**Background**
A service company tests and calibrates gyroscopes and inertial units at its customers' sites. Sending units back to a laboratory takes them out of use for weeks. The company wants to build its own portable two-axis rate and position table: one axis tilts, and the other spins the table that holds the unit. It needs 40 a year.

**Goals**
- Carry a 10 kg unit, within a 100 mm cube, on a face at least 270 mm across and flat within 0.05 mm.
- Turn endlessly on both axes at 1 to 300 deg/s, and reach 300 deg/s within 1 s under full load.
- Hold any angle within 20 arc seconds, with the axes square within 15.
- Connect 32 lines to the unit while both axes turn: 2 A each, 10 A in all.
- If power fails, the loaded table must slow down and settle by itself.

**Constraints**
- Size at most 650 x 420 x 520 mm (length, depth, height), with cables plugged in and at any tilt angle.
- Mass at most 50 kg. Two people carry it, and either grip must bear the whole weight if one of them slips.
- The tilt axis must be locked for transport.
- It stands on floors or hard ground with up to 15 mm of height difference between its supports.
- Used under cover, in dust, at -10 to 40 °C.
- An existing control box holds the drives and supplies 48 V for the motors and 5 V for the sensors. It shorts the motor phases when power fails, and can store an error table for each axis. Its power, feedback and payload leads end in MIL-DTL-26482 bayonet plugs, shell size 18.
- The maker has a general machine shop with milling, turning, grinding, sheet metal, welding and assembly. Outside suppliers offer castings, forgings, extrusions, moulded plastics, coatings, cables, circuit boards and drive components.

The designer's answer:

**What the numbers ask for**

300 deg/s is 5.24 rad/s, so reaching it in 1 s takes 5.24 rad/s². 20 arc seconds is only 4 µm at a radius of 40 mm, so play and friction matter more than strength. The load's centre stands 50 mm above the table face. That offset has to be balanced, or the tilt motor carries it all day.

**Holding the tilting part at both ends**

A single arm would leave the table open on one side. But about 34 kg turns about the tilt axis, load included, and its middle would hang 209 mm from the bearing pair. That is 70 N m. Over contact lines 40 mm apart it puts 1.7 kN on each row, against a preload of 420 N, so the pair would open up and sag.

A U-shaped yoke carries the cradle at both ends, with about 170 N at each. The yoke is 430 mm wide with 376 mm between its uprights, and the cradle is 356 mm over its bosses. The 300 mm table turns between cheeks 308 mm apart. The tightest place is at the cheek caps, which the table clears by 1.3 mm and the fence on it by 1.1.

**Where the table face lies**

The face lies 11 mm below the tilt axis, so the rated cube's centre is 39 mm above it. That gives 390 kg mm against the spin unit hanging underneath. Centring the cube on the axis would lose those 390 and lower the 6 kg table group by 39 mm, for another 234. The cradle, which hangs at 630 as it is, would then hang at about 860, with or without the cube. All six balance weights together weigh 6 kg and give only about 530.

**Trimming by steel bars**

Without weights, the empty cradle hangs at an estimated -630 kg mm, or 6.2 N m. Bars in three sizes bolt onto the cheeks, and come off until the loaded cradle is just bottom-heavy. With 10 kg aboard, a long and a middle bar on one cheek leave 0.16 N m. Loads from 2 kg up trim to within 0.5 N m.

The bars sweep a radius of 152 mm. The yoke's inner slopes lie 139 mm below the axis there, so pockets are sunk into them. About 4 mm remains at the ribs beside the pockets.

**Direct drive on both axes**

A worm or belt would allow smaller motors. But 6 µm of backlash at a radius of 60 mm already uses up the 20 arc seconds. Frameless torque motors sit directly on the shafts.

- **Tilt:** nothing that turns reaches beyond 166 mm from the axis. Even if the whole machine and load, 56 kg, lay at that radius, it would need 56 x 0.166² x 5.24 = 8.1 N m. With the load in its rated place, imbalance adds at most 1 N m. The motor gives 10 N m rated and 22 peak. Without the weights, the empty cradle would ask up to 6.2 N m of it just to stand still.
- **Spin:** 16 kg at 150 mm needs 1.9 N m. With the table upright, the load's 6 mm offset adds 0.6. The motor gives 3.2 N m rated and 7 peak.

**Bearings that neither bind nor rub**

All three bearing places use one size, 50 x 72 x 12. A preloaded angular-contact pair fixes the tilt axis on the drive side. On the encoder side a single bearing floats against a wave spring. A cradle 20 K warmer than the yoke grows nearly 0.2 mm over 400 mm, which two fixed ends would turn into bearing load.

The spin pair is spread by 10 mm spacers, so its contact lines lie 50 mm apart. With the table upright, the load's 98 N, acting 96 mm from the pair's middle, puts 190 N on each row. Half of the 157 N that load and table weigh comes on top, which makes some 270 N at the nearer row, still under the preload. Seals don't touch, since rubbing would disturb 1 deg/s. Narrow gaps round the shafts keep out most dust.

**Reading the angle**

Each axis has a 23-bit ring, which resolves 0.15 arc seconds. Each of the two ground fits under the ring has 0.01 mm of play. Together they can put the ring 10 µm off centre, or 52 arc seconds at a radius of 40 mm. One read head would see that error. Two opposite heads average it out, and the control box maps what remains.

**Wires through endless joints**

A cable loop would end the rotation after a few turns. The drive-side trunnion and the spindle each have a 30 mm bore with a 25 mm capsule slip ring inside. The tilt one has 56 rings: 32 for the payload, the rest for the spin motor, its encoder, earth and screens. Each spin phase shares three rings, so its 4.5 A peak is 1.5 A per 2 A ring. The spin slip ring has 36.

Cables run from the connector box through a channel under the yoke to a bracket on the left upright. Leads end in keyed plugs, so a motor or slip ring can be changed without splicing. The payload socket is sunk into the table beside the load.

**Stopping, settling and carrying**

There is no brake. When power fails, the control box shorts the motor phases, which slows the cradle, and its slight bottom-heaviness lets it settle. Only a centred load comes to rest level. The rated cube stands beside the table's trim weights, 6 mm off the spin axis. That is 60 kg mm sideways against 16 downward, so it can settle up to 75° from level. For transport, an index plunger enters one of four holes in a ring on the tilt rotor.

Fingers can be crushed while it runs: the bars pass about 4 mm from the yoke's ribs, and the table 1.3 mm from the cheek caps. Protection from that is missed so far. Before release, a guard must enclose the moving parts, let the drives run only while it is shut, and stay locked until both axes stand still; how it fits the size allowed, the 4 kg left and the existing control box has to be worked out. The model doesn't have it yet.

If one grip slips, the other takes the whole weight at once, and a weight that comes on suddenly counts double. So each handle is laid out for twice the 50 kg allowed, 2 x 490 = 980 N. A plastic one for 440 N would bear less than half of that, so both are aluminium. With its screws 90 mm apart, the grip takes at most 980 x 90 / 4 = 22 N m. Even pulled straight out, that is about 80 MPa in its 10 x 17 mm bar, and the alloy yields at 240. An upward pull 34 mm from the plate puts 980 x 34 / 8.5 = 3.9 kN on the two M6 screws, or 2 kN each, and they are tightened to about 9. The feet stand on M10 studs that can raise any corner by 25 mm.

**Making 40 a year**

- **Yoke:** sand-cast A356. A solid block of its size would weigh 77 kg. The sole is milled first, and both bearing seats are finished in line in one holding.
- **Cradle:** milled from one 6061 block. The gap is hogged before any fit is cut, so the block has moved by then.
- **Table:** 7075, turned, ground and scraped.
- **Shafts:** 42CrMo4, turned and ground where bearings and pilots sit. Cartridges and spacers are C45.
- **Housings, covers and hoods:** 6061, turned. At this volume they need no tooling.
- **Flat covers and brackets:** 5052 sheet, laser-cut.
- **Balance weights:** S235 flat bar, because they must be heavy in little room.

Motors, bearings, encoders, slip rings, plugs, handles and screws are bought.

**Order of assembly and service**

Feet, handles and circuit board go on the base plate, then the yoke on two dowels. The spin unit is built into the cradle on the bench. The cradle is held between the uprights while both trunnions are bolted on through the yoke's bores. Cartridges and bearings follow from outside. Each stator goes in before its rotor, which the shaft guides before the magnets pull. Table and weights come last. Motors, encoders and slip rings are reached from the ends, and the circuit board through a cover in the yoke's floor.

**Check against the brief**

- **Load, 10 kg in a 100 mm cube:** met, if its centre lies within 30 mm of the spin axis. At 30 mm it takes 2.9 of the 3.2 N m.
- **Face:** 298 mm inside its edge chamfer, met. Flatness within 0.05 mm: to be tested.
- **Endless rotation:** met on both axes. Smoothness at 1 deg/s: to be tested.
- **300 deg/s within 1 s:** met by calculation, at 9.1 of 10 N m and 2.5 of 3.2 N m, before bearing and slip ring drag. A load 30 mm off centre needs more than the rated torque for it, but less than the peak.
- **20 arc seconds, and squareness within 15:** to be tested. The table is estimated to droop 8 arc seconds under full load when upright.
- **32 lines at 2 A:** met by the slip rings' rating. 10 A in all: to be tested for heat.
- **Settling after power loss:** to be tested. It depends on the user trimming the weights correctly, and the rated cube may come to rest far from level. Whether that will do must be asked of the buyer; if not, the trim weights must move outward, so that the cube can be centred, and the table be balanced anew.
- **Size:** met without the guard and the leads' bends, 579 x 364 x 472 mm at the worst tilt angle, and 497 high with the feet fully out. The length runs to the ends of the plugs' boots, and leaves 71 mm for the leads to bend. Their bend radius must be checked against that, also for the payload lead, whose plug isn't in the model yet.
- **Mass:** estimated at 46 kg with cables but without the guard, to be weighed. That leaves 4 kg for the guard.
- **One grip bearing all:** met by calculation, for the 980 N that a slip can ask of either handle at the full 50 kg; to be tested.
- **Transport lock:** met for tilt at rest: the bare cradle's 6.2 N m puts 163 N on the 6 mm pin, 38 mm off the axis. What jolts add has to be worked out. The spin axis stays free.
- **Uneven ground:** met, 25 mm for the 15 asked. The pads don't swivel, so on a slope they stand on their edges; they need ball joints, which the model lacks so far.
- **Dust and -10 to 40 °C:** to be tested. Without rubbing seals it must stay out of rain. At -10 °C the aluminium bores close by about 0.03 mm on the steel cartridges, which have 0.01 of play. The fits must be reworked for that, so that preload and floating bearing don't suffer.
- **Control box:** its voltages and its plugs' shell size fit, without the guard. Whether the plugs' contacts match the sockets, its drives give 9 and 4.5 A peak, and its inputs read BiSS-C, isn't shown and must be asked of the buyer.
- **40 a year:** not shown. The processes suit it, but shop hours per table and suppliers' delivery times are still to be added up.

design.py (build123d, millimetres) builds the pieces and their assembly, and ends with product, the parts list, where each made piece names the folder of its shop programs. Its other words: bodies: what moves as one, the first standing still; joins: how the copies of a body hold; joints: a tree, each at 0 in the pose drawn; after: joints that move first; holds_by: the pair that keeps a setting, or hand, or load; stops: copies that meet at the end of a range; cables: drawn only; order: each copy with the way it comes from, and how far; show: about six seconds of the product at work; carries: the load of its use; yearly: how many are made in a year; spec: the ratings, loads, sizes and flows of such a product; drives: what moves each axis; tools: tool points with their payload; tolerances: datums, sizes and fits that matter, by piece. Part 1 of 3:

FILE: design.py
"""Portable two-axis rate and position table: a U-shaped yoke, a tilting cradle and a spinning table, both driven directly."""

import math
from dataclasses import dataclass

from build123d import *


# ---------------------------------------------------------------- holes and outlines

PITCH = {2: 0.4, 3: 0.5, 4: 0.7, 5: 0.8, 6: 1.0, 8: 1.25, 10: 1.5}
CLEARANCE = {3: 3.4, 4: 4.5, 5: 5.5, 6: 6.6, 8: 9.0, 10: 11.0}
SINK = 2.24  # head of ISO 10642, in thread diameters
POINT = 0.3  # height of a drill's point, in diameters
LEAD = 0.5  # lead-in chamfer of every bore and spigot
BREAK, YOKE_BREAK = 0.3, 0.5  # chamfer of the milled edges that a hand meets, and of those on the casting
SLIP = 0.03  # play of a located pilot, taken off the shaft
CLOSE = 0.01  # the same on the ground pilots that centre an axis or a scale
EASY = 0.1  # more room in a bore that a key or screws locate
SPAN_BAND = 0.05  # either way, on each ground face of the yoke that carries a tilt cartridge
PRESS = 0.02  # a pin's hole is reamed that much under where it stays, and over where it slips in
SHEET, PANEL_THICK = 2.66, 4.76  # flat covers and brackets; the tapped socket panel
SHEET_PLAY = 0.8  # of a cut cover in its recess, on the diameter
ON_FLOOR = (Align.CENTER, Align.CENTER, Align.MIN)
HANGING = (Align.CENTER, Align.CENTER, Align.MAX)


@dataclass(frozen=True)
class Holes:
    """Like holes in one face, whose z points out of the metal."""

    face: Plane
    at: list
    d: float
    depth: float
    blind: bool = False
    pitch: float = 0  # tapped
    reamed: bool = False
    counterbore: tuple = (0, 0)  # diameter, depth
    countersink: float = 0

    @property
    def drill_d(self):
        return round(self.d - self.pitch + 0.01, 1)

    @property
    def drill_depth(self):
        return self.depth + 3 * self.pitch * self.blind

    @property
    def seats(self):
        """Where the screws' heads bear."""
        return [self.face.location * Pos(u, v, -self.counterbore[1]) for u, v in self.at]


def tapped(face, at, size, depth, blind=True):
    return Holes(face, at, size, depth, blind, PITCH[size])


def cleared(face, at, size, depth, counterbore=(0, 0)):
    return Holes(face, at, CLEARANCE[size], depth, counterbore=counterbore)


def sunk(face, at, size, depth):
    return Holes(face, at, CLEARANCE[size], depth, countersink=SINK * size)


def top(z):
    return Plane.XY.offset(z)


def under(z):
    return Plane((0, 0, z), (1, 0, 0), (0, 0, -1))


def end(x, z=0):
    """A face across the tilt axis that looks outward; its own x points down, to where the cables leave."""
    return Plane((x, 0, z), (0, 0, -1), (math.copysign(1, x), 0, 0))


def side(r, z, angle=0):
    """A face that looks radially out of a round piece."""
    return Plane((*polar(r, angle), z), (0, 0, 1), (*polar(1, angle), 0))


def polar(r, angle):
    return r * math.cos(math.radians(angle)), r * math.sin(math.radians(angle))


def circle_of(count, r, start=0):
    return [polar(r, start + 360 * k / count) for k in range(count)]


def corners(x, y):
    return [(x, y), (-x, y), (-x, -y), (x, -y)]


def mirrored(half):
    """A whole outline from its right half."""
    return half + [(-x, *rest) for x, *rest in reversed(half)]


def outline(points):
    """A polygon; a third number rounds that corner."""
    with BuildSketch() as sketch:
        with BuildLine():
            Polyline(*[p[:2] for p in points], close=True)
        make_face()
        for x, y, radius in (p for p in points if len(p) > 2):
            fillet(sketch.vertices().sort_by_distance((x, y, 0))[0], radius)
    face = sketch.face()
    return face if face.normal_at().Z > 0 else -face


def chamfered(profile):
    """The corners (r, z) of a turned profile; a third number chamfers that corner."""
    points = []
    for before, here, after in zip(profile[-1:] + profile, profile, profile[1:] + profile[:1]):
        corner = Vector(here[:2])
        cuts = [corner + (Vector(p[:2]) - corner).normalized() * here[2] for p in (before, after)] if len(here) > 2 else [corner]
        points += [(p.X, p.Y) for p in cuts]
    return points


def turn(profile):
    """Revolves a profile about z, in the piece that is being built."""
    revolve(Plane.XZ * outline(chamfered(profile)), Axis.Z)


def cut(face, sketch, depth):
    """Sinks a sketch into a face of the piece that is being built."""
    extrude(face * sketch, depth, dir=-face.z_dir, mode=Mode.SUBTRACT)


def disc(d):
    return Face(Wire.make_circle(d / 2))


def seat(face, d, depth):
    """A bore with its lead-in."""
    with Locations(face.location):
        Cylinder(d / 2, depth, align=HANGING, mode=Mode.SUBTRACT)
        Cone(d / 2 - LEAD, d / 2 + LEAD, 2 * LEAD, align=HANGING, mode=Mode.SUBTRACT)


def break_rim(face, sketch, size=BREAK):
    """Chamfers the rim of a pocket or hole, in the piece that is being built."""
    extrude(face * Face(sketch.outer_wire().offset_2d(size)), size, dir=-face.z_dir, taper=45, mode=Mode.SUBTRACT)


def drill(*patterns):
    """Sinks holes into the piece that is being built; threads are plain, at their major diameter."""
    for holes in patterns:
        r, core = holes.d / 2, holes.drill_d / 2
        profile = [(0, 0), (r, 0), (r, -holes.depth)]
        if holes.countersink:
            profile[1:2] = [(holes.countersink / 2, 0), (r, r - holes.countersink / 2)]
        if holes.counterbore[0]:
            d, depth = holes.counterbore
            profile[1:2] = [(d / 2, 0), (d / 2, -depth), (r, -depth)]
        if holes.blind and holes.pitch:
            profile += [(core, -holes.depth), (core, -holes.drill_depth)]
        profile.append((0, -holes.drill_depth - POINT * holes.drill_d * holes.blind))
        with Locations(*[holes.face.location * Pos(u, v) for u, v in holes.at]):
            add(Solid.revolve(Plane.XZ * outline(profile), 360, Axis.Z), mode=Mode.SUBTRACT)


# ---------------------------------------------------------------- main sizes

TILT_POSE, SPIN_POSE = 43, 4.5
BASE_X, BASE_Y, BASE_THICK, BASE_TOP = 167, 143, 20, 56
BASE_CORNER, BASE_EDGE = 4, 1
FOOT_INSET, FOOT_D, FOOT_TOP_D, FOOT_RIM, FOOT_HIGH = 30, 48, 30, 8, 22
STUD_LENGTH, STUD_FROM, NUT_HIGH, WASHER_THICK = 85, 7, 8.4, 2
JAM_NUT_HIGH = 5  # locks the pad on its stud
HANDLE_PITCH, HANDLE_OUT, HANDLE_HIGH, HANDLE_SEAT = 90, 39, 17, 8

YOKE_OUT, YOKE_IN, YOKE_HALF, YOKE_FOOT, YOKE_FLOOR = 215, 188, 85, 165, 30
YOKE_AXIS, YOKE_TOP, YOKE_CORNER = 250, 332, 40
SLOPE_FROM, SCOOP_FROM, YOKE_RIB = 93, 132, 12  # where the inner slope and its pocket leave the floor
BULGE_X, BULGE_Y = 55, 101
OUTER_POCKET_DEEP, OUTER_POCKET_FROM, OUTER_PAD_R = 10, 101, 88
SLOPE_HOLE_D, SLOPE_HOLE_X = 42, 168
YOKE_EDGE, YOKE_FILLET = 2, 4
BOLT_R, BOLT_BORE = 77, (18, 17)
WELL_D, FLOOR_COVER_D, COVER_RECESS = 80, 102, 2
LEVEL_D, LEVEL_RECESS, LEVEL_DEEP = 24, 1, 7
CHANNEL_HALF, CHANNEL_HIGH, MOUTH_HALF = 17, 22, 62  # cable way under the yoke
AXIS_Z = BASE_TOP + YOKE_AXIS

BOX_HALF, BOX_HIGH, BOX_DEEP, BOX_WALL, BOX_END, BOX_Z = 76, 44, 31, 4, 9, 60
SOCKET_PITCH = 50
SOCKET_FLANGE, SOCKET_HOLES, SOCKET_D, SOCKET_THICK = 33.3, 27, 28.6, 2.5  # MIL-DTL-26482, shell 18
SOCKET_REAR, SOCKET_REAR_D, SOCKET_FRONT = 12, 27, 18
BOARD_X, BOARD_Y, BOARD_THICK, BOARD_LIFT = 44, 62, 1.6, 12  # feedback board
BOARD_SCREWS = corners(17, 27)
HEADER_X, HEADER_HIGH = 15.5, 4.8  # JST PH, right angle
TRUNK_Y, TILT_FEEDBACK_Y, SPIN_FEEDBACK_Y = -9, 13, 13
TRUNK_WAYS, ENCODER_WAYS = 11, 7

CHEEK_IN, CHEEK_OUT, CHEEK_TOP, CHEEK_CORNER = 154, 174, 47, 30
CRADLE_HALF, CRADLE_FLOOR, CRADLE_UNDER, CRADLE_FILLET = 119, -34, -58, 8
CHEEK_HOLE_D, CHEEK_HOLE_Y, CHEEK_RIM, CHEEK_POCKET_DEEP, CHEEK_POCKET_FROM = 30, 75, 9, 9, 52
CHEEK_BOSS_D, CHEEK_BOSS = 92, 178
CHEEK_CAP_D, CHEEK_CAP_FLAT, CHEEK_CAP_SCREWS = 70, -CRADLE_FLOOR - CRADLE_FILLET - 1, [polar(27, 135), polar(27, 225)]  # both screws lie above the table's face
CHEEK_THICK = CHEEK_OUT - CHEEK_IN
RISER_WIDE, RISER_LONG, RISER_DEEP, RISER_X = 16, 24, 50, 164  # way down the left cheek for the slip ring's leads and their plugs
FLOOR_POCKET_DEEP, FLOOR_PAD_R, FLOOR_RIB, POCKET_R = 16, 86, 26, 8
WEIGHT_THICK, WEIGHT_EDGE = 22, 1
LONG_WEIGHT, MIDDLE_WEIGHT, SHORT_WEIGHT = (234, 50), (175, 25), (72, 25)  # length, height
LONG_WEIGHT_AT, MIDDLE_WEIGHT_AT, SHORT_WEIGHT_AT = [(0, -40), (0, 40)], [(0, -74), (0, 74)], [(0, 0), (0, 24)]

TABLE_D, TABLE_THICK, TABLE_FACE = 300, 18, -11
TABLE_RADII, TABLE_ROWS, TABLE_BOLT_R = (72, 95, 118, 141), 8, 50
ROW_START = 180 / TABLE_ROWS
TABLE_COVER_D, TABLE_WELL_D, SCRIBE_R, SCRIBE_DEEP = 80, 60, 104, 0.5
FENCE_IN, FENCE_OUT, FENCE_HALF, FENCE_END, FENCE_NOSE, FENCE_HIGH = 120, 143, 67, 132, 46, 22
TRIM_D, TRIM_HIGH, TRIM_THREAD = 44, 35, 16
TRIM_SCREW_AT = [(-9, 137)]
PORT_X, PORT_HALF, PORT_DEEP = 88, 7, 7.5  # the sunk socket beside the load
PORT_WAY, PORT_WAY_DEEP, TONGUE_WIDE = 10, 13, 16  # the channel for its lead, and the cover's tongue over it

# The three bearing places share their diameters. Along each, z runs outward from the cartridge's inner end
BEARING_BORE, BEARING_D, BEARING_WIDE = 50, 72, 12  # ISO 15 series 19: 71910 and 61910
CARTRIDGE_D, CARTRIDGE_LIP, CARTRIDGE_SEAT = 90, 3, 21
CARTRIDGE_END = CARTRIDGE_LIP + 2 * BEARING_WIDE
SPREAD = 10  # spacers between the spin bearings: the rows' lines of contact meet the axis 50 apart
SPIN_CARTRIDGE_END = CARTRIDGE_END + SPREAD
PILOT_D, SHOULDER_D, OUTER_SHOULDER_D = 120, 56, 66
CARTRIDGE_SCREWS, RING_SCREWS = circle_of(6, 52, 30), circle_of(6, 40.5)
RING_D, RING_THICK, NIP = 94, 4, 0.7  # a ring stands that far off the tapped face, so it still clamps a pair that is 0.5 under width
SHAFT_BORE, HUB_BORE, NUT_THREAD, NUT_PITCH, THREAD_LONG = 30, 46, 45, 1.5, 10
NUT_D, NUT_WIDE, NUT_SCREW_LONG = 60, 9, 8  # the nut ends 1.5 short of its shaft, and its set screws lie sunk
RELIEF_D, RELIEF_WIDE = 42.6, 3
KEY_WIDE, KEY_LONG, KEY_IN, KEY_SUNK, KEYWAY_TO = 6, 14, 8, 3.5, 25.8  # DIN 6885 A 6 x 6; its middle lies KEY_IN inside the hub
FLOAT = 3  # room behind the single bearing, for the wave spring that takes up its play
WAVES, WAVE_THICK = 4, 0.8
JOINT_X = YOKE_OUT - CARTRIDGE_SEAT
SPIN_Z = CRADLE_UNDER + CARTRIDGE_SEAT
REGISTER = 3  # depth of a flange in its recess
TRUNNION_D, TRUNNION_THICK, TRUNNION_BOLT_R = 84, 12, 34
TRUNNION_FROM = CHEEK_BOSS - REGISTER - JOINT_X
SPINDLE_D, SPINDLE_THICK = 116, 10
SPINDLE_FROM = SPIN_Z - (TABLE_FACE - TABLE_THICK + REGISTER)
DOWEL_D, DOWEL_LONG, DOWEL_DEEP = 5, 12, 8
FLANGE_SLOT_WIDE, FLANGE_SLOT_LONG, FLANGE_SLOT_DEEP = DOWEL_D + 2 * PRESS, 7, 7  # for the dowel, in each shaft's flange
DRIVE_PIN_D, DRIVE_PIN_LONG, DRIVE_PIN_FROM = 3, 12, 10.5

# Frameless motors: outside and bore of the stator, outside and bore of the rotor, start and length of the stack, end turns
TILT_STATOR_D, TILT_STATOR_BORE, TILT_ROTOR_D, TILT_ROTOR_BORE, TILT_STACK_Z, TILT_STACK, TILT_TURNS = 130, 99, 97.5, 84, 34, 24, 5
SPIN_STATOR_D, SPIN_STATOR_BORE, SPIN_ROTOR_D, SPIN_ROTOR_BORE, SPIN_STACK_Z, SPIN_STACK, SPIN_TURNS = 105, 71.5, 70, 56, 47, 17, 4
TURNS_INSET, BOND = 4, 0.06
TILT_STACK_END, SPIN_STACK_END = TILT_STACK_Z + TILT_STACK, SPIN_STACK_Z + SPIN_STACK
TILT_LEAD_Z, SPIN_LEAD_Z = TILT_STACK_Z, SPIN_STACK_Z - SPIN_TURNS / 2  # the tilt lead's grommet clears the housing's flange
DRIVE_NUT_Z, HUB_RECESS_D, LOCK_R = 52, 68, 38  # each shaft reaches past its stator, and guides the rotor in before the magnets pull
MOTOR_D, MOTOR_END, MOTOR_FLANGE, MOTOR_COVER_BOSS_D, MOTOR_COVER_THICK = 142, 64, 4, 100, 8
SPIN_D, SPIN_END, SPIN_FLANGE_D, SPIN_FLANGE, SPIN_COVER_THICK = 132, 97, 154, 5, 5
WAIST_D, WAIST_FROM, WAIST_TO = 116, 32, 62  # takes weight off the spin housing
MOTOR_COVER_SCREWS, SPIN_COVER_SCREWS = circle_of(6, (MOTOR_D + TILT_STATOR_D) / 4, 30), circle_of(6, (SPIN_D + PILOT_D) / 4, 30)
SPIN_HOUSING_SCREWS = circle_of(6, 71, 30)

# Cables, over their screens and jackets
PAYLOAD_CABLE = 8.5  # 32 x AWG 24 in PTFE, 1.1 each
MOTOR_CABLE = 7.5  # 4 x 0.75 mm2 and a thermistor pair
TRUNK_CABLE, ENCODER_CABLE, LINK_CABLE, EARTH_WIRE = 6.5, 5, 3, 2.2  # five pairs, three pairs, head to head, 1 mm2
SLEEVED_CABLE = 8  # the tilt encoder's lead, in its sleeve
GROMMET_D, GROMMET_GRIP, NOTCH_WIDE = 16, 0.4, 12  # a motor lead's hole, which passes its plug, how much larger the rubber is, a read head lead's notch

# Encoders, from the hub's inner end. Two heads face each other across each ring, and their mean is free of its eccentricity
HUB_FLANGE_Z, HUB_FACE, HUB_LONG, SCALE_BORE, SCALE_D, SCALE_WIDE = 10, 13, 19, 62, 80, 7
SCALE_SCREWS = circle_of(6, (SCALE_BORE + SCALE_D) / 4)
HEAD_GAP, HEAD_TO, HEAD_HALF, HEAD_HIGH, HEAD_SCREWS, HEAD_ANGLES = 0.8, 58, 13, 14, corners(55, 9), (0, 180)
TILT_HUB_Z, SPIN_HUB_Z = CARTRIDGE_LIP + FLOAT + BEARING_WIDE, SPIN_STACK_END
TILT_HEAD_Z = CARTRIDGE_END
SPIN_HEAD_Z = TILT_HEAD_Z + SPIN_HUB_Z - TILT_HUB_Z
HEAD_LEAD = 7.5
NOTCH_FLOOR = HEAD_LEAD - NOTCH_WIDE / 2
ENCODER_NUT_Z, SPIN_NUT_Z = TILT_HUB_Z + HUB_LONG, SPIN_HUB_Z + HUB_LONG
SHAFT_CAP_Z = ENCODER_NUT_Z + THREAD_LONG + LEAD

HOUSING_D, HOUSING_SQUARE, HOUSING_FLANGE, HOUSING_BORE = 162, 138, 3, 112
HOUSING_END = SHAFT_CAP_Z + 3
HOUSING_SCREWS = circle_of(4, 75, 45)
ENCODER_COVER_D, ENCODER_TAB_HALF = 132, 32
ENCODER_COVER_SCREWS = [*(polar(61, a) for a in (90, 150, 210, 270)), (61.5, -26), (61.5, 26)]
SHAFT_CAP_D, SHAFT_CAP_SCREWS, SHAFT_CAP_PINS = 47, circle_of(3, 18.5, 111), circle_of(4, 17, 66)
LABYRINTH = 0.5  # gap round the cap, which turns

# Capsule slip rings, from the face that they are screwed to
CAPSULE_D, CAPSULE_FLANGE_D, CAPSULE_FLANGE, CAPSULE_REAR, CAPSULE_LEAD = 25, 44, 3, 17, 9
TILT_CAPSULE, SPIN_CAPSULE, FORK_WIDE, FORK_GAP = 68, 54, 8, 1
FORK_MOUTH, FORK_LEAD = 12, 3  # the V that finds the drive pin, from 25 degrees either way
CAPSULE_SCREWS, HOOD_SCREWS = circle_of(3, 17.5, 60), circle_of(3, 26.5, 60)
HOOD_D, HOOD_BORE, HOOD_HIGH, HOOD_ROOF, HOOD_NOTCH = 60, 46, 21, 2, (24, 14)
TILT_CAPSULE_Z, SPIN_CAPSULE_Z = MOTOR_END + MOTOR_COVER_THICK, SPIN_END + SPIN_COVER_THICK
TILT_FORK_Z, SPIN_FORK_Z = (z - FORK_GAP - FORK_WIDE / 2 for z in (TILT_CAPSULE_Z - TILT_CAPSULE, SPIN_CAPSULE_Z - SPIN_CAPSULE))
STOW_PIN_D, STOW_STROKE = 6, 4
MICRO_D_FLANGE, MICRO_D_REAR, MICRO_D_NOSE = (7.8, 37.7, 2.4), (6.9, 27.9, 5), (6.4, 28, 4.7)  # MIL-DTL-83513, size 37
MICRO_D_SCREWS = [(0, way * 32.13 / 2) for way in (-1, 1)]
CLIP_Z, CLIP_LIFT = 142, 10

# Plugs and sockets of the inner harness, from the back of the bracket that holds them
MICRO_THREAD, MICRO_PITCH, MICRO_FLAT, MICRO_NOSE, MICRO_REAR = 12, 0.75, 5.4, 11, 12
MICRO_PLUG_D, MICRO_PLUG_FROM, MICRO_TAIL, MICRO_NUT = 15, 6, SHEET + 24, 2.5
BRACKET_BEND, BRACKET_FOOT, BRACKET_SCREW, BRACKET_RIM = 3.2, 24, 16, 11
SHELF_Z, CRADLE_BRACKET_X = 109, -110
MOTOR_LANE, PAYLOAD_LANE, ENCODER_LANE = -7, 1.5, 8.5  # the tilt slip ring's three leads, side by side
RISER_LEADS = [(-RISER_X, MOTOR_LANE, MOTOR_CABLE), (1.2 - RISER_X, PAYLOAD_LANE, PAYLOAD_CABLE), (-RISER_X, ENCODER_LANE, ENCODER_CABLE)]


@dataclass(frozen=True)
class Bracket:
    """A bent angle; its foot runs along x from the standing leg's outer face."""

    half: float
    screw_y: float
    sockets: list  # y, height

    @property
    def high(self):
        return max(z for _, z in self.sockets) + BRACKET_RIM

    @property
    def screws(self):
        return [(BRACKET_SCREW, way * self.screw_y) for way in (-1, 1)]

    @property
    def fixing(self):
        return cleared(top(SHEET), self.screws, 4, SHEET)


YOKE_BRACKET = Bracket(33, 20, [(0, 19), (22, 40), (0, 40), (-22, 40)])  # tilt motor, spin motor, payload, spin encoder
CRADLE_BRACKET = Bracket(20, 11, [(MOTOR_LANE, 24), (PAYLOAD_LANE, 72), (ENCODER_LANE, 52)])
YOKE_BRACKET_FACE, CRADLE_BRACKET_FACE = end(-YOKE_OUT, SHELF_Z), Plane((CRADLE_BRACKET_X, 0, CRADLE_UNDER), (-1, 0, 0), (0, 0, -1))

# Earth lugs, on bare metal
LUG_THICK, LUG_LONG, LUG_BARREL = 0.8, 12, 3.6
BOX_EARTH_Y, CRADLE_EARTH_AT, SPINDLE_EARTH_AT, SPINDLE_LUG_ANGLE = -38, [(-103, -19), (-103, 19)], [polar(24, 240)], 35


# ---------------------------------------------------------------- base

FEET = corners(BASE_X - FOOT_INSET, BASE_Y - FOOT_INSET)
LEVEL_AT, *YOKE_BOLTS = circle_of(8, BOLT_R, 67.5)  # the level takes one place in the bolt circle
YOKE_DOWELS = [(120, 70), (-120, -70)]
BOX_SCREWS_Y, BOX_SCREWS_Z = (-SOCKET_PITCH / 2, SOCKET_PITCH / 2), 47.5
BASE_HOLES = [
    cleared(top(0), FEET, 10, BASE_THICK),
    tapped(top(0), YOKE_BOLTS, 8, BASE_THICK, blind=False),
    tapped(top(0), corners(92, 126), 6, BASE_THICK, blind=False),
    tapped(top(0), BOARD_SCREWS, 3, 8),
    Holes(top(0), YOKE_DOWELS, 8 - PRESS, BASE_THICK, reamed=True),
]
HANDLE_FACES = [Plane((0, way * BASE_Y, -BASE_THICK / 2), (1, 0, 0), (0, way, 0)) for way in (-1, 1)]
HANDLE_AT = [(-HANDLE_PITCH / 2, 0), (HANDLE_PITCH / 2, 0)]
BASE_EDGE_HOLES = [
    *(tapped(face, HANDLE_AT, 6, 14) for face in HANDLE_FACES),
    tapped(end(BASE_X, BOX_SCREWS_Z - BASE_TOP), [(0, y) for y in BOX_SCREWS_Y], 5, 12),
    tapped(end(BASE_X, BOX_SCREWS_Z - BASE_TOP), [(0, BOX_EARTH_Y)], 4, 10),
]


def base_outline():
    return outline(mirrored([(BASE_X - BASE_CORNER, -BASE_Y), (BASE_X, BASE_CORNER - BASE_Y), (BASE_X, BASE_Y - BASE_CORNER), (BASE_X - BASE_CORNER, BASE_Y)]))


def make_base_plate():
    with BuildPart() as plate:
        extrude(base_outline(), -BASE_THICK)
        chamfer(plate.edges().group_by(Axis.Z)[-1], BASE_EDGE)
        drill(*BASE_HOLES, *BASE_EDGE_HOLES)
        chamfer(plate.edges().group_by(Axis.Z)[0], BREAK)
    return plate.part


FOOT_PAD = [(5, 2), (15, 2), (15, 0), (FOOT_D / 2, 0, 1), (FOOT_D / 2, FOOT_RIM), (FOOT_TOP_D / 2, FOOT_HIGH), (5, FOOT_HIGH)]


def make_foot_pad():
    with BuildPart() as pad:
        turn(FOOT_PAD)
    return pad.part


# ---------------------------------------------------------------- yoke

OUTER_KNEE = YOKE_FLOOR + YOKE_OUT - YOKE_FOOT
INNER_KNEE = YOKE_FLOOR + YOKE_IN - SLOPE_FROM
FLOOR_COVER_SCREWS = circle_of(4, 45)
YOKE_BOLT_HOLES = cleared(top(YOKE_FLOOR), YOKE_BOLTS, 8, YOKE_FLOOR, BOLT_BORE)
LEVEL_SEATS = [(Pos(*LEVEL_AT) * disc(LEVEL_D + 1), LEVEL_RECESS), (Pos(*LEVEL_AT) * disc(BOLT_BORE[0]), LEVEL_RECESS + LEVEL_DEEP + 0.5)]
YOKE_COVER_HOLES = tapped(top(YOKE_FLOOR - COVER_RECESS), FLOOR_COVER_SCREWS, 3, 10)
DOWEL_HOLE_AT, DOWEL_SLOT_AT = [(x, -y) for x, y in YOKE_DOWELS]
YOKE_DOWEL_HOLE = Holes(under(0), [DOWEL_HOLE_AT], 8 + PRESS, 13, blind=True, reamed=True)
DOWEL_SLOT_LONG = 11
CLIP_HOLE = tapped(end(YOKE_OUT, CLIP_Z - 9), [(0, 0)], 4, 9)
YOKE_BRACKET_HOLES = tapped(YOKE_BRACKET_FACE, YOKE_BRACKET.screws, 4, 9)


def upright_holes(way):
    face = end(way * YOKE_OUT, YOKE_AXIS)
    return [tapped(face, CARTRIDGE_SCREWS, 5, 12), tapped(face, HOUSING_SCREWS, 4, 11), CLIP_HOLE if way > 0 else YOKE_BRACKET_HOLES]


def bulge_outline():
    root = BULGE_X + BULGE_Y - YOKE_HALF
    return outline(mirrored([(BULGE_X, -BULGE_Y, 4), (root + 3, 3 - YOKE_HALF), (root + 3, YOKE_HALF - 3), (BULGE_X, BULGE_Y, 4)]))


def channel_outline(past=0):
    """The cable way under the floor; it widens toward the connector box."""
    left, right = -YOKE_FOOT - past, YOKE_FOOT + past
    half = [(left, CHANNEL_HALF), (95, CHANNEL_HALF, 12), (95 + MOUTH_HALF - CHANNEL_HALF, MOUTH_HALF, 12), (right, MOUTH_HALF)]
    return outline(half + [(x, -y, *r) for x, y, *r in reversed(half)])


def dowel_slot():
    """It points at the hole: one dowel places the yoke, the other only clocks it, so their distance may stray"""
    (x, y), (u, v) = DOWEL_HOLE_AT, DOWEL_SLOT_AT
    with BuildSketch() as slot:
        with Locations(DOWEL_SLOT_AT):
            SlotOverall(DOWEL_SLOT_LONG, YOKE_DOWEL_HOLE.d, rotation=math.degrees(math.atan2(y - v, x - u)))
    return slot.face()


def upright_top(past):
    """Half of an upright's top, as y and z; it starts that far beyond the side."""
    return [(YOKE_HALF + past, YOKE_TOP - YOKE_CORNER - past), (YOKE_HALF - YOKE_CORNER, YOKE_TOP, 4)]


def outer_pockets():
    """Two pockets either side of the middle rib, seen from outside an upright."""
    with BuildSketch() as pockets:
        with Locations(*[(YOKE_AXIS - OUTER_POCKET_FROM, way * YOKE_HALF / 2 - way * YOKE_RIB / 4) for way in (-1, 1)]):
            Rectangle(YOKE_AXIS - OUTER_POCKET_FROM - 20, YOKE_HALF - 1.5 * YOKE_RIB, align=(Align.MAX, Align.CENTER))
        Circle(OUTER_PAD_R, mode=Mode.SUBTRACT)
        fillet(pockets.vertices(), 6)
    return pockets.sketch


def slope_face(way):
    """The floor of the pocket in an inner slope, at its hole."""
    return Plane((way * SLOPE_HOLE_X, 0, YOKE_FLOOR + SLOPE_HOLE_X - SCOOP_FROM), (0, 1, 0), (-way, 0, 1))


def slope_pockets():
    """The room that the weights swing through, between the ribs of the slopes."""
    with BuildPart() as room:
        scoop = [(SCOOP_FROM, YOKE_FLOOR, 12), (YOKE_IN, YOKE_FLOOR + YOKE_IN - SCOOP_FROM, 12), (YOKE_IN, INNER_KNEE + 20)]
        extrude(Plane.XZ * outline(mirrored(scoop)), YOKE_HALF - YOKE_RIB, both=True)
        fillet(room.edges().filter_by(Plane.XZ).filter_by_position(Axis.Z, 0, INNER_KNEE + 10), YOKE_FILLET)
    return room.part


def floor_rims():
    """Of the cover's recess and the bolts' counterbores."""
    return [disc(FLOOR_COVER_D + SHEET_PLAY), *(Pos(x, y) * disc(BOLT_BORE[0]) for x, y in YOKE_BOLTS)]


def yoke_as_cast():
    """All that the mould gives, without machining stock."""
    with BuildPart() as yoke:
        front = [(YOKE_FOOT, -10), (YOKE_FOOT, YOKE_FLOOR, 10), (YOKE_OUT, OUTER_KNEE, 10), (YOKE_OUT, YOKE_TOP + 10), (YOKE_IN, YOKE_TOP + 10), (YOKE_IN, INNER_KNEE, 8), (SLOPE_FROM, YOKE_FLOOR, 8)]
        extrude(Plane.XZ * outline(mirrored(front)), YOKE_HALF, both=True)
        fillet(yoke.edges().filter_by(Plane.XZ).filter_by_position(Axis.Z, 0, YOKE_TOP), YOKE_EDGE)
        flank = [(YOKE_HALF + 10, -10), *upright_top(10)]
        extrude(Plane.YZ * outline(mirrored(flank)), YOKE_OUT + 10, both=True, mode=Mode.INTERSECT)
        extrude(top(-10) * bulge_outline(), YOKE_FLOOR + 10)
        add(slope_pockets(), mode=Mode.SUBTRACT)
        for way in (-1, 1):
            cut(end(way * YOKE_OUT, YOKE_AXIS), outer_pockets(), OUTER_POCKET_DEEP)
            cut(slope_face(way), disc(SLOPE_HOLE_D), YOKE_FLOOR)
        floors = [f for f in yoke.faces().filter_by(Plane.YZ) if abs(abs(f.center().X) - YOKE_OUT + OUTER_POCKET_DEEP) < 0.01]
        fillet([e for f in floors for e in f.edges()], YOKE_FILLET)
        split(bisect_by=Plane.XY)
    return yoke.part


def make_yoke():
    with BuildPart() as yoke:
        add(yoke_as_cast())
        cut(under(0), channel_outline(), CHANNEL_HIGH)
        cut(top(YOKE_FLOOR), disc(FLOOR_COVER_D + SHEET_PLAY), COVER_RECESS)
        cut(top(YOKE_FLOOR), disc(WELL_D), YOKE_FLOOR)
        cut(under(0), dowel_slot(), YOKE_DOWEL_HOLE.depth)
        chamfer(yoke.edges().group_by(Axis.Z)[0], YOKE_BREAK)
        tops = [e for f in yoke.faces().filter_by(Plane.YZ) for e in f.edges() if e.center().Z > YOKE_TOP - YOKE_CORNER]
        chamfer(tops, YOKE_BREAK)
        for shape, depth in LEVEL_SEATS:
            cut(top(YOKE_FLOOR), shape, depth)
        for shape in floor_rims():
            break_rim(top(YOKE_FLOOR), shape, YOKE_BREAK)
        drill(YOKE_BOLT_HOLES, YOKE_COVER_HOLES, YOKE_DOWEL_HOLE)
        for way in (-1, 1):
            seat(end(way * YOKE_OUT, YOKE_AXIS), CARTRIDGE_D, YOKE_OUT - YOKE_IN)
            for pocket in outer_pockets().faces():
                break_rim(end(way * YOKE_OUT, YOKE_AXIS), pocket, YOKE_BREAK)
            drill(*upright_holes(way))
    return yoke.part


def make_cover(shape, holes, thick=SHEET):
    with BuildPart() as cover:
        extrude(shape, thick)
        drill(*holes)
    return cover.part


FLOOR_COVER_HOLES = sunk(top(SHEET), FLOOR_COVER_SCREWS, 3, SHEET)


def make_floor_cover():
    return make_cover(disc(FLOOR_COVER_D), [FLOOR_COVER_HOLES])


# ---------------------------------------------------------------- connector box and board

PANEL_SCREWS = corners(BOX_HALF - BOX_END / 2, BOX_HIGH / 2 - BOX_WALL)
SOCKETS_AT = [(k * SOCKET_PITCH, 0) for k in (-1, 0, 1)]
BOX_FIXING = cleared(top(BOX_WALL), [(y, BOX_SCREWS_Z - BOX_Z) for y in BOX_SCREWS_Y], 5, BOX_WALL)
BOX_EARTH_HOLE = cleared(top(BOX_WALL), [(BOX_EARTH_Y, BOX_SCREWS_Z - BOX_Z)], 4, BOX_WALL)
BOX_PANEL_HOLES = tapped(top(BOX_DEEP), PANEL_SCREWS, 3, 8)
BOX_NOTCH_HALF, BOX_NOTCH_DEEP = 6, 17
PANEL_HOLES = cleared(top(PANEL_THICK), PANEL_SCREWS, 3, PANEL_THICK)
PANEL_SOCKET_HOLES = tapped(top(PANEL_THICK), [(x + u, v) for x, _ in SOCKETS_AT for u, v in corners(SOCKET_HOLES / 2, SOCKET_HOLES / 2)], 3, PANEL_THICK, blind=False)


def rounded(half_x, half_y, radius):
    return outline([(*p, radius) for p in corners(half_x, half_y)])


def box_outline():
    return rounded(BOX_HALF, BOX_HIGH / 2, 1)


def box_room():
    return rounded(BOX_HALF - BOX_END, BOX_HIGH / 2 - BOX_WALL, 6)


def box_window():
    """In the back wall, in line with the yoke's cable way"""
    return outline(mirrored([(MOUTH_HALF, BASE_TOP - BOX_Z, 6), (MOUTH_HALF, BOX_HIGH / 2 - BOX_WALL, 6)]))


def box_notch(past=0):
    """Where the encoder cable comes in through the roof."""
    return outline(mirrored([(BOX_NOTCH_HALF, BOX_HIGH / 2 - BOX_WALL - 8), (BOX_NOTCH_HALF, BOX_HIGH / 2 + past)]))


def make_connector_box():
    with BuildPart() as box:
        extrude(box_outline(), BOX_DEEP)
        cut(top(BOX_DEEP), box_room(), BOX_DEEP - BOX_WALL)
        cut(top(BOX_WALL), box_window(), BOX_WALL)
        cut(top(BOX_NOTCH_DEEP), box_notch(), BOX_NOTCH_DEEP)
        drill(BOX_FIXING, BOX_EARTH_HOLE, BOX_PANEL_HOLES)
    return box.part


def panel_outline():
    with BuildSketch() as panel:
        add(box_outline())
        with Locations(*SOCKETS_AT):
            Circle((SOCKET_REAR_D + SHEET_PLAY) / 2, mode=Mode.SUBTRACT)
    return panel.face()


def make_socket_panel():
    return make_cover(panel_outline(), [PANEL_HOLES, PANEL_SOCKET_HOLES], PANEL_THICK)


BOARD_HOLES = Holes(top(BOARD_THICK), BOARD_SCREWS, 3.2, BOARD_THICK)


def make_feedback_board():
    with BuildPart() as board:
        extrude(outline(corners(BOARD_X / 2, BOARD_Y / 2)), BOARD_THICK)
        drill(BOARD_HOLES)
    return board.part


# ---------------------------------------------------------------- cradle and weights

TRUNNION_BOLTS, TRUNNION_DOWEL = circle_of(6, TRUNNION_BOLT_R, 30), [polar(TRUNNION_BOLT_R, 120)]
CRADLE_SPIN_HOLES = [tapped(under(CRADLE_UNDER), CARTRIDGE_SCREWS, 5, 12), tapped(under(CRADLE_UNDER), SPIN_HOUSING_SCREWS, 5, 13)]
CRADLE_HARNESS_HOLES = [tapped(CRADLE_BRACKET_FACE, CRADLE_BRACKET.screws, 4, 9), tapped(under(CRADLE_UNDER), CRADLE_EARTH_AT, 4, 9)]
CHEEK_INSIDES = {way: Plane((way * CHEEK_IN, 0, 0), (0, 0, -1), (-way, 0, 0)) for way in (-1, 1)}
CRADLE_CAP_HOLES = [tapped(face, CHEEK_CAP_SCREWS, 3, 7) for face in CHEEK_INSIDES.values()]
WEIGHT_X = CHEEK_OUT - WEIGHT_THICK / 2
CRADLE_WEIGHT_HOLES = tapped(top(CHEEK_TOP), [(way * WEIGHT_X, y) for way in (-1, 1) for _, y in LONG_WEIGHT_AT], 8, 16)


def cheek_outline():
    return outline(mirrored([(CRADLE_HALF, CRADLE_UNDER), (CRADLE_HALF, CHEEK_TOP - CHEEK_CORNER), (CRADLE_HALF - CHEEK_CORNER, CHEEK_TOP)]))


def cheek_pockets():
    """Either side of the trunnion, in the outer face."""
    bottom, upper, outer = -CRADLE_UNDER - CHEEK_RIM, CHEEK_RIM - CHEEK_TOP, CRADLE_HALF - CHEEK_RIM
    corner = CHEEK_CORNER - 5
    pocket = [(bottom, CHEEK_POCKET_FROM), (bottom, outer), (upper + corner, outer), (upper, outer - corner), (upper, CHEEK_POCKET_FROM)]
    return [outline([(u, way * v, POCKET_R) for u, v in pocket]) for way in (-1, 1)]


def cheek_windows():
    return [Pos(0, way * CHEEK_HOLE_Y) * disc(CHEEK_HOLE_D) for way in (-1, 1)]


def floor_pockets():
    """Four pockets in the underside, between the ribs"""
    near, far_x, far_y = FLOOR_RIB, CHEEK_IN - CHEEK_RIM, CRADLE_HALF - CHEEK_RIM
    pocket = [(FLOOR_PAD_R, near), (far_x, near), (far_x, far_y), (near, far_y), (near, FLOOR_PAD_R), polar(FLOOR_PAD_R + 4, 45)]
    return [outline([(a * x, b * y, POCKET_R) for x, y in pocket]) for a, b in corners(1, 1)]


def riser_outline(more=0):
    return Pos(-RISER_X, 0) * rounded((RISER_WIDE + more) / 2, (RISER_LONG + more) / 2, 7.5)


def cheek_holes(way):
    """For the trunnion's screws and dowel."""
    face = end(way * (CHEEK_BOSS - REGISTER))
    return [tapped(face, TRUNNION_BOLTS, 6, 13), Holes(face, TRUNNION_DOWEL, DOWEL_D - PRESS, DOWEL_DEEP, blind=True, reamed=True)]


def make_cradle():
    with BuildPart() as cradle:
        extrude(Plane.YZ * cheek_outline(), CHEEK_OUT, both=True)
        gap = mirrored([(CHEEK_IN, CRADLE_FLOOR, CRADLE_FILLET), (CHEEK_IN, CHEEK_TOP)])
        extrude(Plane.XZ * outline(gap), CRADLE_HALF, both=True, mode=Mode.SUBTRACT)
        creases = cradle.edges().filter_by(Axis.X).filter_by_position(Axis.Z, 0, CHEEK_TOP)
        blends = cradle.edges().filter_by(Axis.Y).filter_by_position(Axis.Z, CRADLE_FLOOR, 0)
        chamfer(cradle.edges() - creases - blends, BREAK)
        for way in (-1, 1):
            extrude(end(way * CHEEK_OUT) * disc(CHEEK_BOSS_D), CHEEK_BOSS - CHEEK_OUT)
            chamfer(cradle.edges().group_by(Axis.X)[min(0, -way)], BREAK)
            seat(end(way * CHEEK_BOSS), TRUNNION_D, REGISTER)
            cut(end(way * CHEEK_BOSS), disc(SHAFT_BORE), CHEEK_BOSS - CHEEK_IN)
            for pocket in cheek_pockets():
                cut(end(way * CHEEK_OUT), pocket, CHEEK_POCKET_DEEP)
                break_rim(end(way * CHEEK_OUT), pocket)
            for window in cheek_windows():
                cut(end(way * CHEEK_OUT), window, CHEEK_THICK)
                break_rim(end(way * (CHEEK_OUT - CHEEK_POCKET_DEEP)), window)
                break_rim(CHEEK_INSIDES[way], window)
            drill(*cheek_holes(way))
        for pocket in floor_pockets():
            cut(under(CRADLE_UNDER), pocket, FLOOR_POCKET_DEEP)
            break_rim(under(CRADLE_UNDER), pocket)
        cut(under(CRADLE_UNDER), riser_outline(), RISER_DEEP)
        break_rim(under(CRADLE_UNDER), riser_outline())
        seat(under(CRADLE_UNDER), CARTRIDGE_D, CRADLE_FLOOR - CRADLE_UNDER)
        cut(top(CRADLE_FLOOR), disc(SPINDLE_D + 2), REGISTER)  # labyrinth round the spindle's flange
        drill(*CRADLE_SPIN_HOLES, *CRADLE_HARNESS_HOLES, CRADLE_WEIGHT_HOLES, *CRADLE_CAP_HOLES)
    return cradle.part


CHEEK_CAP_HOLES = sunk(top(SHEET), CHEEK_CAP_SCREWS, 3, SHEET)


def cheek_cap_outline():
    with BuildSketch() as cap:
        Circle(CHEEK_CAP_D / 2)
        split(bisect_by=Plane.YZ.offset(CHEEK_CAP_FLAT), keep=Keep.BOTTOM)  # clears the cradle's floor
    return cap.face()


def make_cheek_cap():
    return make_cover(cheek_cap_outline(), [CHEEK_CAP_HOLES])


def weight_outline(size):
    return outline(corners(WEIGHT_THICK / 2, size[0] / 2))


def make_weight(size, holes):
    with BuildPart() as weight:
        extrude(weight_outline(size), size[1])
        chamfer(weight.edges().filter_by(Plane.XY), WEIGHT_EDGE)
        drill(*holes)
    return weight.part


# Trim: weights come off until the loaded cradle is just bottom-heavy. Cradle, table and spin unit hang at -630 kg mm; on each cheek the long
# weight gives 143, long and short 177, long and middle 224, all three 266, so any load from 2 kg to the rated one is trimmed within 0.5 N m.
# All six balance 2.5 kg; the rated 10 kg (390 kg mm) takes long and middle on one cheek, and is then 0.16 N m bottom-heavy.
M6_BORE, M8_BORE = (11, 7), (14, 9)
LONG_WEIGHT_HOLES = [cleared(top(LONG_WEIGHT[1]), LONG_WEIGHT_AT, 8, LONG_WEIGHT[1], M8_BORE), tapped(top(LONG_WEIGHT[1]), MIDDLE_WEIGHT_AT + SHORT_WEIGHT_AT, 6, 14)]  # either smaller weight fits on it
MIDDLE_WEIGHT_HOLES = [cleared(top(MIDDLE_WEIGHT[1]), MIDDLE_WEIGHT_AT, 6, MIDDLE_WEIGHT[1], M6_BORE), tapped(top(MIDDLE_WEIGHT[1]), SHORT_WEIGHT_AT, 6, 14)]
SHORT_WEIGHT_HOLES = [cleared(top(SHORT_WEIGHT[1]), SHORT_WEIGHT_AT, 6, SHORT_WEIGHT[1], M6_BORE)]


def make_long_weight():
    return make_weight(LONG_WEIGHT, LONG_WEIGHT_HOLES)


def make_middle_weight():
    return make_weight(MIDDLE_WEIGHT, MIDDLE_WEIGHT_HOLES)


def make_short_weight():
    return make_weight(SHORT_WEIGHT, SHORT_WEIGHT_HOLES)


# ---------------------------------------------------------------- bearing places


def make_turned(profile, holes=()):
    with BuildPart() as piece:
        turn(profile)
        drill(*holes)
    return piece.part


def ring_profile(bore, d, start, stop, edge=LEAD):
    return [(bore / 2, start, edge), (d / 2, start, edge), (d / 2, stop, edge), (bore / 2, stop, edge)]


def cartridge_profile(stop):
    """The longer one carries on past its flange as a barrel."""
    body, pilot = (CARTRIDGE_D - CLOSE) / 2, (PILOT_D - SLIP) / 2
    barrel = [(CARTRIDGE_D / 2 + LEAD, CARTRIDGE_END), (CARTRIDGE_D / 2 + LEAD, stop, LEAD)] * (stop > CARTRIDGE_END)
    return [
        (SHOULDER_D / 2 + 0.5, 0),  # the lip leaves a narrow gap round the shaft
        (body, 0, 2 * LEAD), (body, CARTRIDGE_SEAT), (pilot, CARTRIDGE_SEAT, LEAD), (pilot, CARTRIDGE_END, LEAD), *barrel,
        (BEARING_D / 2, stop, LEAD), (BEARING_D / 2, CARTRIDGE_LIP),
        (OUTER_SHOULDER_D / 2, CARTRIDGE_LIP), (OUTER_SHOULDER_D / 2, CARTRIDGE_LIP - 1), (SHOULDER_D / 2 + 0.5, CARTRIDGE_LIP - 1),
    ]


CARTRIDGE_FIXING = sunk(top(CARTRIDGE_END), CARTRIDGE_SCREWS, 5, CARTRIDGE_END - CARTRIDGE_SEAT)
CARTRIDGE_HOLES = [CARTRIDGE_FIXING, tapped(top(CARTRIDGE_END), RING_SCREWS, 4, 8), tapped(top(CARTRIDGE_END), HEAD_SCREWS, 3, CARTRIDGE_END - CARTRIDGE_SEAT, blind=False)]
SPIN_CARTRIDGE_HOLES = [CARTRIDGE_FIXING, tapped(top(SPIN_CARTRIDGE_END), RING_SCREWS, 4, 8)]


def make_cartridge():
    return make_turned(cartridge_profile(CARTRIDGE_END), CARTRIDGE_HOLES)


def make_spin_cartridge():
    return make_turned(cartridge_profile(SPIN_CARTRIDGE_END), SPIN_CARTRIDGE_HOLES)


INNER_SPACER = ring_profile(BEARING_BORE + EASY, SHOULDER_D, 0, SPREAD, 0.3)
OUTER_SPACER = ring_profile(OUTER_SHOULDER_D, BEARING_D - EASY, 0, SPREAD, 0.3)


def make_inner_spacer():
    """Ground to length together with the outer one, so the pair keeps its preload."""
    return make_turned(INNER_SPACER)


def make_outer_spacer():
    return make_turned(OUTER_SPACER)


CLAMP_RING = [
    (OUTER_SHOULDER_D / 2, 0, 0.3), (BEARING_D / 2 - EASY, 0, 0.3), (BEARING_D / 2 - EASY, NIP), (RING_D / 2, NIP, 0.3), (RING_D / 2, RING_THICK, 0.3), (OUTER_SHOULDER_D / 2, RING_THICK, 0.3),
]
CLAMP_RING_HOLES = [sunk(top(RING_THICK), RING_SCREWS, 4, RING_THICK)]


def make_clamp_ring():
    """Its screws are tightened crosswise to 1 N m, with medium thread locker: more would dish it."""
    return make_turned(CLAMP_RING, CLAMP_RING_HOLES)


LOCK_NUT, NUT_MIDDLE = ring_profile(NUT_THREAD, NUT_D, 0, NUT_WIDE), (NUT_THREAD + NUT_D) / 4
LOCK_NUT_HOLES = [tapped(top(NUT_WIDE), circle_of(2, NUT_MIDDLE, 45), 3, NUT_WIDE, blind=False), Holes(top(NUT_WIDE), circle_of(4, NUT_MIDDLE), 4, 5, blind=True)]


def make_lock_nut():
    """Slim enough for the hub's recess. A face pin spanner turns it; two set screws against the hub jam its thread."""
    return make_turned(LOCK_NUT, LOCK_NUT_HOLES)


def shaft_profile(flange_d, start, thick, shoulder, bearings_end, nut):
    """Flange, shoulder, bearing seat, hub seat, relief and the lock nut's thread, round a through bore."""
    flange, hub = (flange_d - CLOSE) / 2, (HUB_BORE - CLOSE) / 2
    seat_end, thread = bearings_end - LEAD, nut + LEAD
    return [
        (SHAFT_BORE / 2, start, 2 * LEAD), (flange, start, LEAD), (flange, start + thick, LEAD), (SHOULDER_D / 2, start + thick),
        (SHOULDER_D / 2, shoulder), (BEARING_BORE / 2, shoulder), (BEARING_BORE / 2, seat_end, LEAD), (hub, seat_end),
        (hub, thread - RELIEF_WIDE), (RELIEF_D / 2, thread - RELIEF_WIDE), (RELIEF_D / 2, thread), (NUT_THREAD / 2, thread),
        (NUT_THREAD / 2, thread + THREAD_LONG, 1), (SHAFT_BORE / 2, thread + THREAD_LONG, LEAD),
    ]


def key_outline():
    with BuildSketch() as key:
        SlotOverall(KEY_LONG, KEY_WIDE)
    return key.face()


TILT_ROTOR_KEY, SPIN_ROTOR_KEY, TILT_SCALE_KEY, SPIN_SCALE_KEY = (side(HUB_BORE / 2, z + KEY_IN) for z in (CARTRIDGE_END, SPIN_CARTRIDGE_END, TILT_HUB_Z, SPIN_HUB_Z))


def flange_slot(at):
    """It points at the axis: the pilot centres the flange and the dowel only clocks it, so their distance may stray"""
    with BuildSketch() as slot:
        with Locations(at):
            SlotOverall(FLANGE_SLOT_LONG, FLANGE_SLOT_WIDE, rotation=math.degrees(math.atan2(at[1], at[0])))
    return slot.face()


def make_keyed_shaft(profile, flange, dowel_at, keys, holes):
    with BuildPart() as shaft:
        turn(profile)
        cut(flange, flange_slot(dowel_at), FLANGE_SLOT_DEEP)
        break_rim(flange, flange_slot(dowel_at))
        for face in keys:
            cut(face, key_outline(), KEY_SUNK)
        drill(*holes)
    return shaft.part


def drive_pin_hole(d, z):
    """For the pin that turns the slip ring's fork."""
    return Holes(side(d / 2, z, 180), [(0, 0)], DRIVE_PIN_D - PRESS, (d - SHAFT_BORE) / 2 + 0.5, reamed=True)

TRUNNION_FACE = top(TRUNNION_FROM + TRUNNION_THICK)
TRUNNION_HOLES = [cleared(TRUNNION_FACE, TRUNNION_BOLTS, 6, TRUNNION_THICK, M6_BORE)]
TRUNNION_BACK, TRUNNION_SLOT_AT = under(TRUNNION_FROM), (TRUNNION_DOWEL[0][0], -TRUNNION_DOWEL[0][1])
DRIVE_TRUNNION = shaft_profile(TRUNNION_D, TRUNNION_FROM, TRUNNION_THICK, CARTRIDGE_LIP, CARTRIDGE_END, DRIVE_NUT_Z)
DRIVE_TRUNNION_PIN = drive_pin_hole(SHOULDER_D, TILT_FORK_Z)
ENCODER_TRUNNION = shaft_profile(TRUNNION_D, TRUNNION_FROM, TRUNNION_THICK, CARTRIDGE_LIP + FLOAT, TILT_HUB_Z, ENCODER_NUT_Z)
SHAFT_END_HOLES = tapped(top(SHAFT_CAP_Z), SHAFT_CAP_SCREWS, 3, 6)


def make_drive_trunnion():
    return make_keyed_shaft(DRIVE_TRUNNION, TRUNNION_BACK, TRUNNION_SLOT_AT, [TILT_ROTOR_KEY], [*TRUNNION_HOLES, DRIVE_TRUNNION_PIN])


def make_encoder_trunnion():
    return make_keyed_shaft(ENCODER_TRUNNION, TRUNNION_BACK, TRUNNION_SLOT_AT, [TILT_SCALE_KEY], [*TRUNNION_HOLES, SHAFT_END_HOLES])


TABLE_BOLTS, TABLE_DOWEL = circle_of(TABLE_ROWS, TABLE_BOLT_R, ROW_START), [polar(45, -45)]
SPINDLE = shaft_profile(SPINDLE_D, SPINDLE_FROM, SPINDLE_THICK, CARTRIDGE_LIP, SPIN_CARTRIDGE_END, SPIN_NUT_Z)
SPINDLE_FACE = Plane((0, 0, SPINDLE_FROM), (-1, 0, 0), (0, 0, -1))  # lies as the table does
SPINDLE_HOLES = [
    tapped(SPINDLE_FACE, TABLE_BOLTS, 6, SPINDLE_THICK, blind=False),
    tapped(SPINDLE_FACE, SPINDLE_EARTH_AT, 4, 9),
]
SPINDLE_PIN = drive_pin_hole(HUB_BORE, SPIN_FORK_Z)


def make_spindle():
    return make_keyed_shaft(SPINDLE, SPINDLE_FACE, TABLE_DOWEL[0], [SPIN_ROTOR_KEY, SPIN_SCALE_KEY], [*SPINDLE_HOLES, SPINDLE_PIN])


def make_keyed_hub(profile, start, stop, holes=()):
    with BuildPart() as hub:
        turn(profile)
        cut(top(stop), outline([(0, -KEY_WIDE / 2), (KEYWAY_TO, -KEY_WIDE / 2), (KEYWAY_TO, KEY_WIDE / 2), (0, KEY_WIDE / 2)]), stop - start)
        drill(*holes)
    return hub.part


LOCK_SCREWS = circle_of(4, LOCK_R, 45)
HUB_WEB, HUB_END, KEYED_R = CARTRIDGE_END + RING_THICK + 1, TILT_STACK_END - NIP, (HUB_BORE + EASY / 2) / 2
ROTOR_HUB = [
    (KEYED_R, CARTRIDGE_END, LEAD), (SHOULDER_D / 2, CARTRIDGE_END), (SHOULDER_D / 2, HUB_WEB),
    (TILT_ROTOR_BORE / 2 + 3, HUB_WEB), (TILT_ROTOR_BORE / 2 + 3, TILT_STACK_Z), ((TILT_ROTOR_BORE - BOND) / 2, TILT_STACK_Z),
    ((TILT_ROTOR_BORE - BOND) / 2, HUB_END, LEAD), (HUB_RECESS_D / 2, HUB_END), (HUB_RECESS_D / 2, DRIVE_NUT_Z), (KEYED_R, DRIVE_NUT_Z, LEAD),
]
ROTOR_HUB_HOLES = [tapped(top(HUB_END), LOCK_SCREWS, 4, 10)]


def make_rotor_hub():
    return make_keyed_hub(ROTOR_HUB, CARTRIDGE_END, DRIVE_NUT_Z, ROTOR_HUB_HOLES)


LOCK_RING = ring_profile(OUTER_SHOULDER_D, RING_D, 0, RING_THICK, 0.3)
LOCK_RING_HOLES = [sunk(top(RING_THICK), LOCK_SCREWS, 4, RING_THICK), Holes(top(RING_THICK), circle_of(4, LOCK_R), STOW_PIN_D + 0.3, RING_THICK, reamed=True)]


def make_lock_ring():
    """Clamps the tilt rotor, which is bonded as well; the stow pin enters one of its four plain holes."""
    return make_turned(LOCK_RING, LOCK_RING_HOLES)


ROTOR_SLEEVE = [
    (KEYED_R, SPIN_CARTRIDGE_END, LEAD), (SHOULDER_D / 2, SPIN_CARTRIDGE_END), (SHOULDER_D / 2, HUB_WEB + SPREAD),
    (SPIN_ROTOR_BORE / 2 + 3, HUB_WEB + SPREAD, LEAD), (SPIN_ROTOR_BORE / 2 + 3, SPIN_STACK_Z), ((SPIN_ROTOR_BORE - BOND) / 2, SPIN_STACK_Z),
    ((SPIN_ROTOR_BORE - BOND) / 2, SPIN_STACK_END, LEAD), (KEYED_R, SPIN_STACK_END, LEAD),
]


def make_rotor_sleeve():
    return make_keyed_hub(ROTOR_SLEEVE, SPIN_CARTRIDGE_END, SPIN_STACK_END)


ENCODER_HUB = [
    (HUB_BORE / 2, 0, LEAD), (SHOULDER_D / 2, 0), (SHOULDER_D / 2, HUB_FLANGE_Z), (SCALE_D / 2 - 0.5, HUB_FLANGE_Z), (SCALE_D / 2 - 0.5, HUB_FACE),
    ((SCALE_BORE - CLOSE) / 2, HUB_FACE), ((SCALE_BORE - CLOSE) / 2, HUB_LONG, LEAD), (HUB_BORE / 2, HUB_LONG, LEAD),
]
ENCODER_HUB_HOLES = [tapped(top(HUB_FACE), SCALE_SCREWS, 3, HUB_FACE - HUB_FLANGE_Z, blind=False)]


def make_encoder_hub():
    return make_keyed_hub(ENCODER_HUB, 0, HUB_LONG, ENCODER_HUB_HOLES)


# ---------------------------------------------------------------- housings and their covers


def lead_hole(d, z, inside):
    return Holes(side(d / 2, z), [(0, 0)], GROMMET_D, (d - inside) / 2 + 1)


def lead_notch(past=0):
    """Open to the rim, so a read head goes in with its lead and plug on"""
    return outline([(x, way * NOTCH_WIDE / 2) for x, way in ((HEAD_TO - past, -1), (HOUSING_SQUARE / 2 + past, -1), (HOUSING_SQUARE / 2 + past, 1), (HEAD_TO - past, 1))])


MOTOR_HOUSING = [
    (PILOT_D / 2, CARTRIDGE_SEAT, LEAD), (HOUSING_D / 2, CARTRIDGE_SEAT, LEAD), (HOUSING_D / 2, CARTRIDGE_SEAT + MOTOR_FLANGE, LEAD),
    (MOTOR_D / 2, CARTRIDGE_SEAT + MOTOR_FLANGE), (MOTOR_D / 2, MOTOR_END, 0.3), ((TILT_STATOR_D + BOND) / 2, MOTOR_END, LEAD),
    ((TILT_STATOR_D + BOND) / 2, TILT_STACK_Z), (TILT_STATOR_D / 2 - 2, TILT_STACK_Z), (TILT_STATOR_D / 2 - 2, CARTRIDGE_END), (PILOT_D / 2, CARTRIDGE_END),
]
MOTOR_HOUSING_HOLES = [cleared(top(CARTRIDGE_SEAT + MOTOR_FLANGE), HOUSING_SCREWS, 4, MOTOR_FLANGE), tapped(top(MOTOR_END), MOTOR_COVER_SCREWS, 3, 8)]
MOTOR_LEAD_HOLE = lead_hole(MOTOR_D, TILT_LEAD_Z, PILOT_D)


def make_motor_housing():
    return make_turned(MOTOR_HOUSING, [*MOTOR_HOUSING_HOLES, MOTOR_LEAD_HOLE])


def capsule_holes(thick):
    return tapped(top(thick), CAPSULE_SCREWS + HOOD_SCREWS, 3, thick, blind=False)


CAPSULE_HOLE_R = CAPSULE_D / 2 + 0.1
MOTOR_COVER = [
    (CAPSULE_HOLE_R, 0), (TILT_STATOR_D / 2 - 3, 0), (TILT_STATOR_D / 2 - 3, -REGISTER), (TILT_STATOR_D / 2, -REGISTER, LEAD), (TILT_STATOR_D / 2, 0),
    (MOTOR_D / 2, 0, 0.3), (MOTOR_D / 2, MOTOR_FLANGE, 0.3), (MOTOR_COVER_BOSS_D / 2 + 4, MOTOR_FLANGE), (MOTOR_COVER_BOSS_D / 2, MOTOR_COVER_THICK), (CAPSULE_HOLE_R, MOTOR_COVER_THICK, LEAD),
]
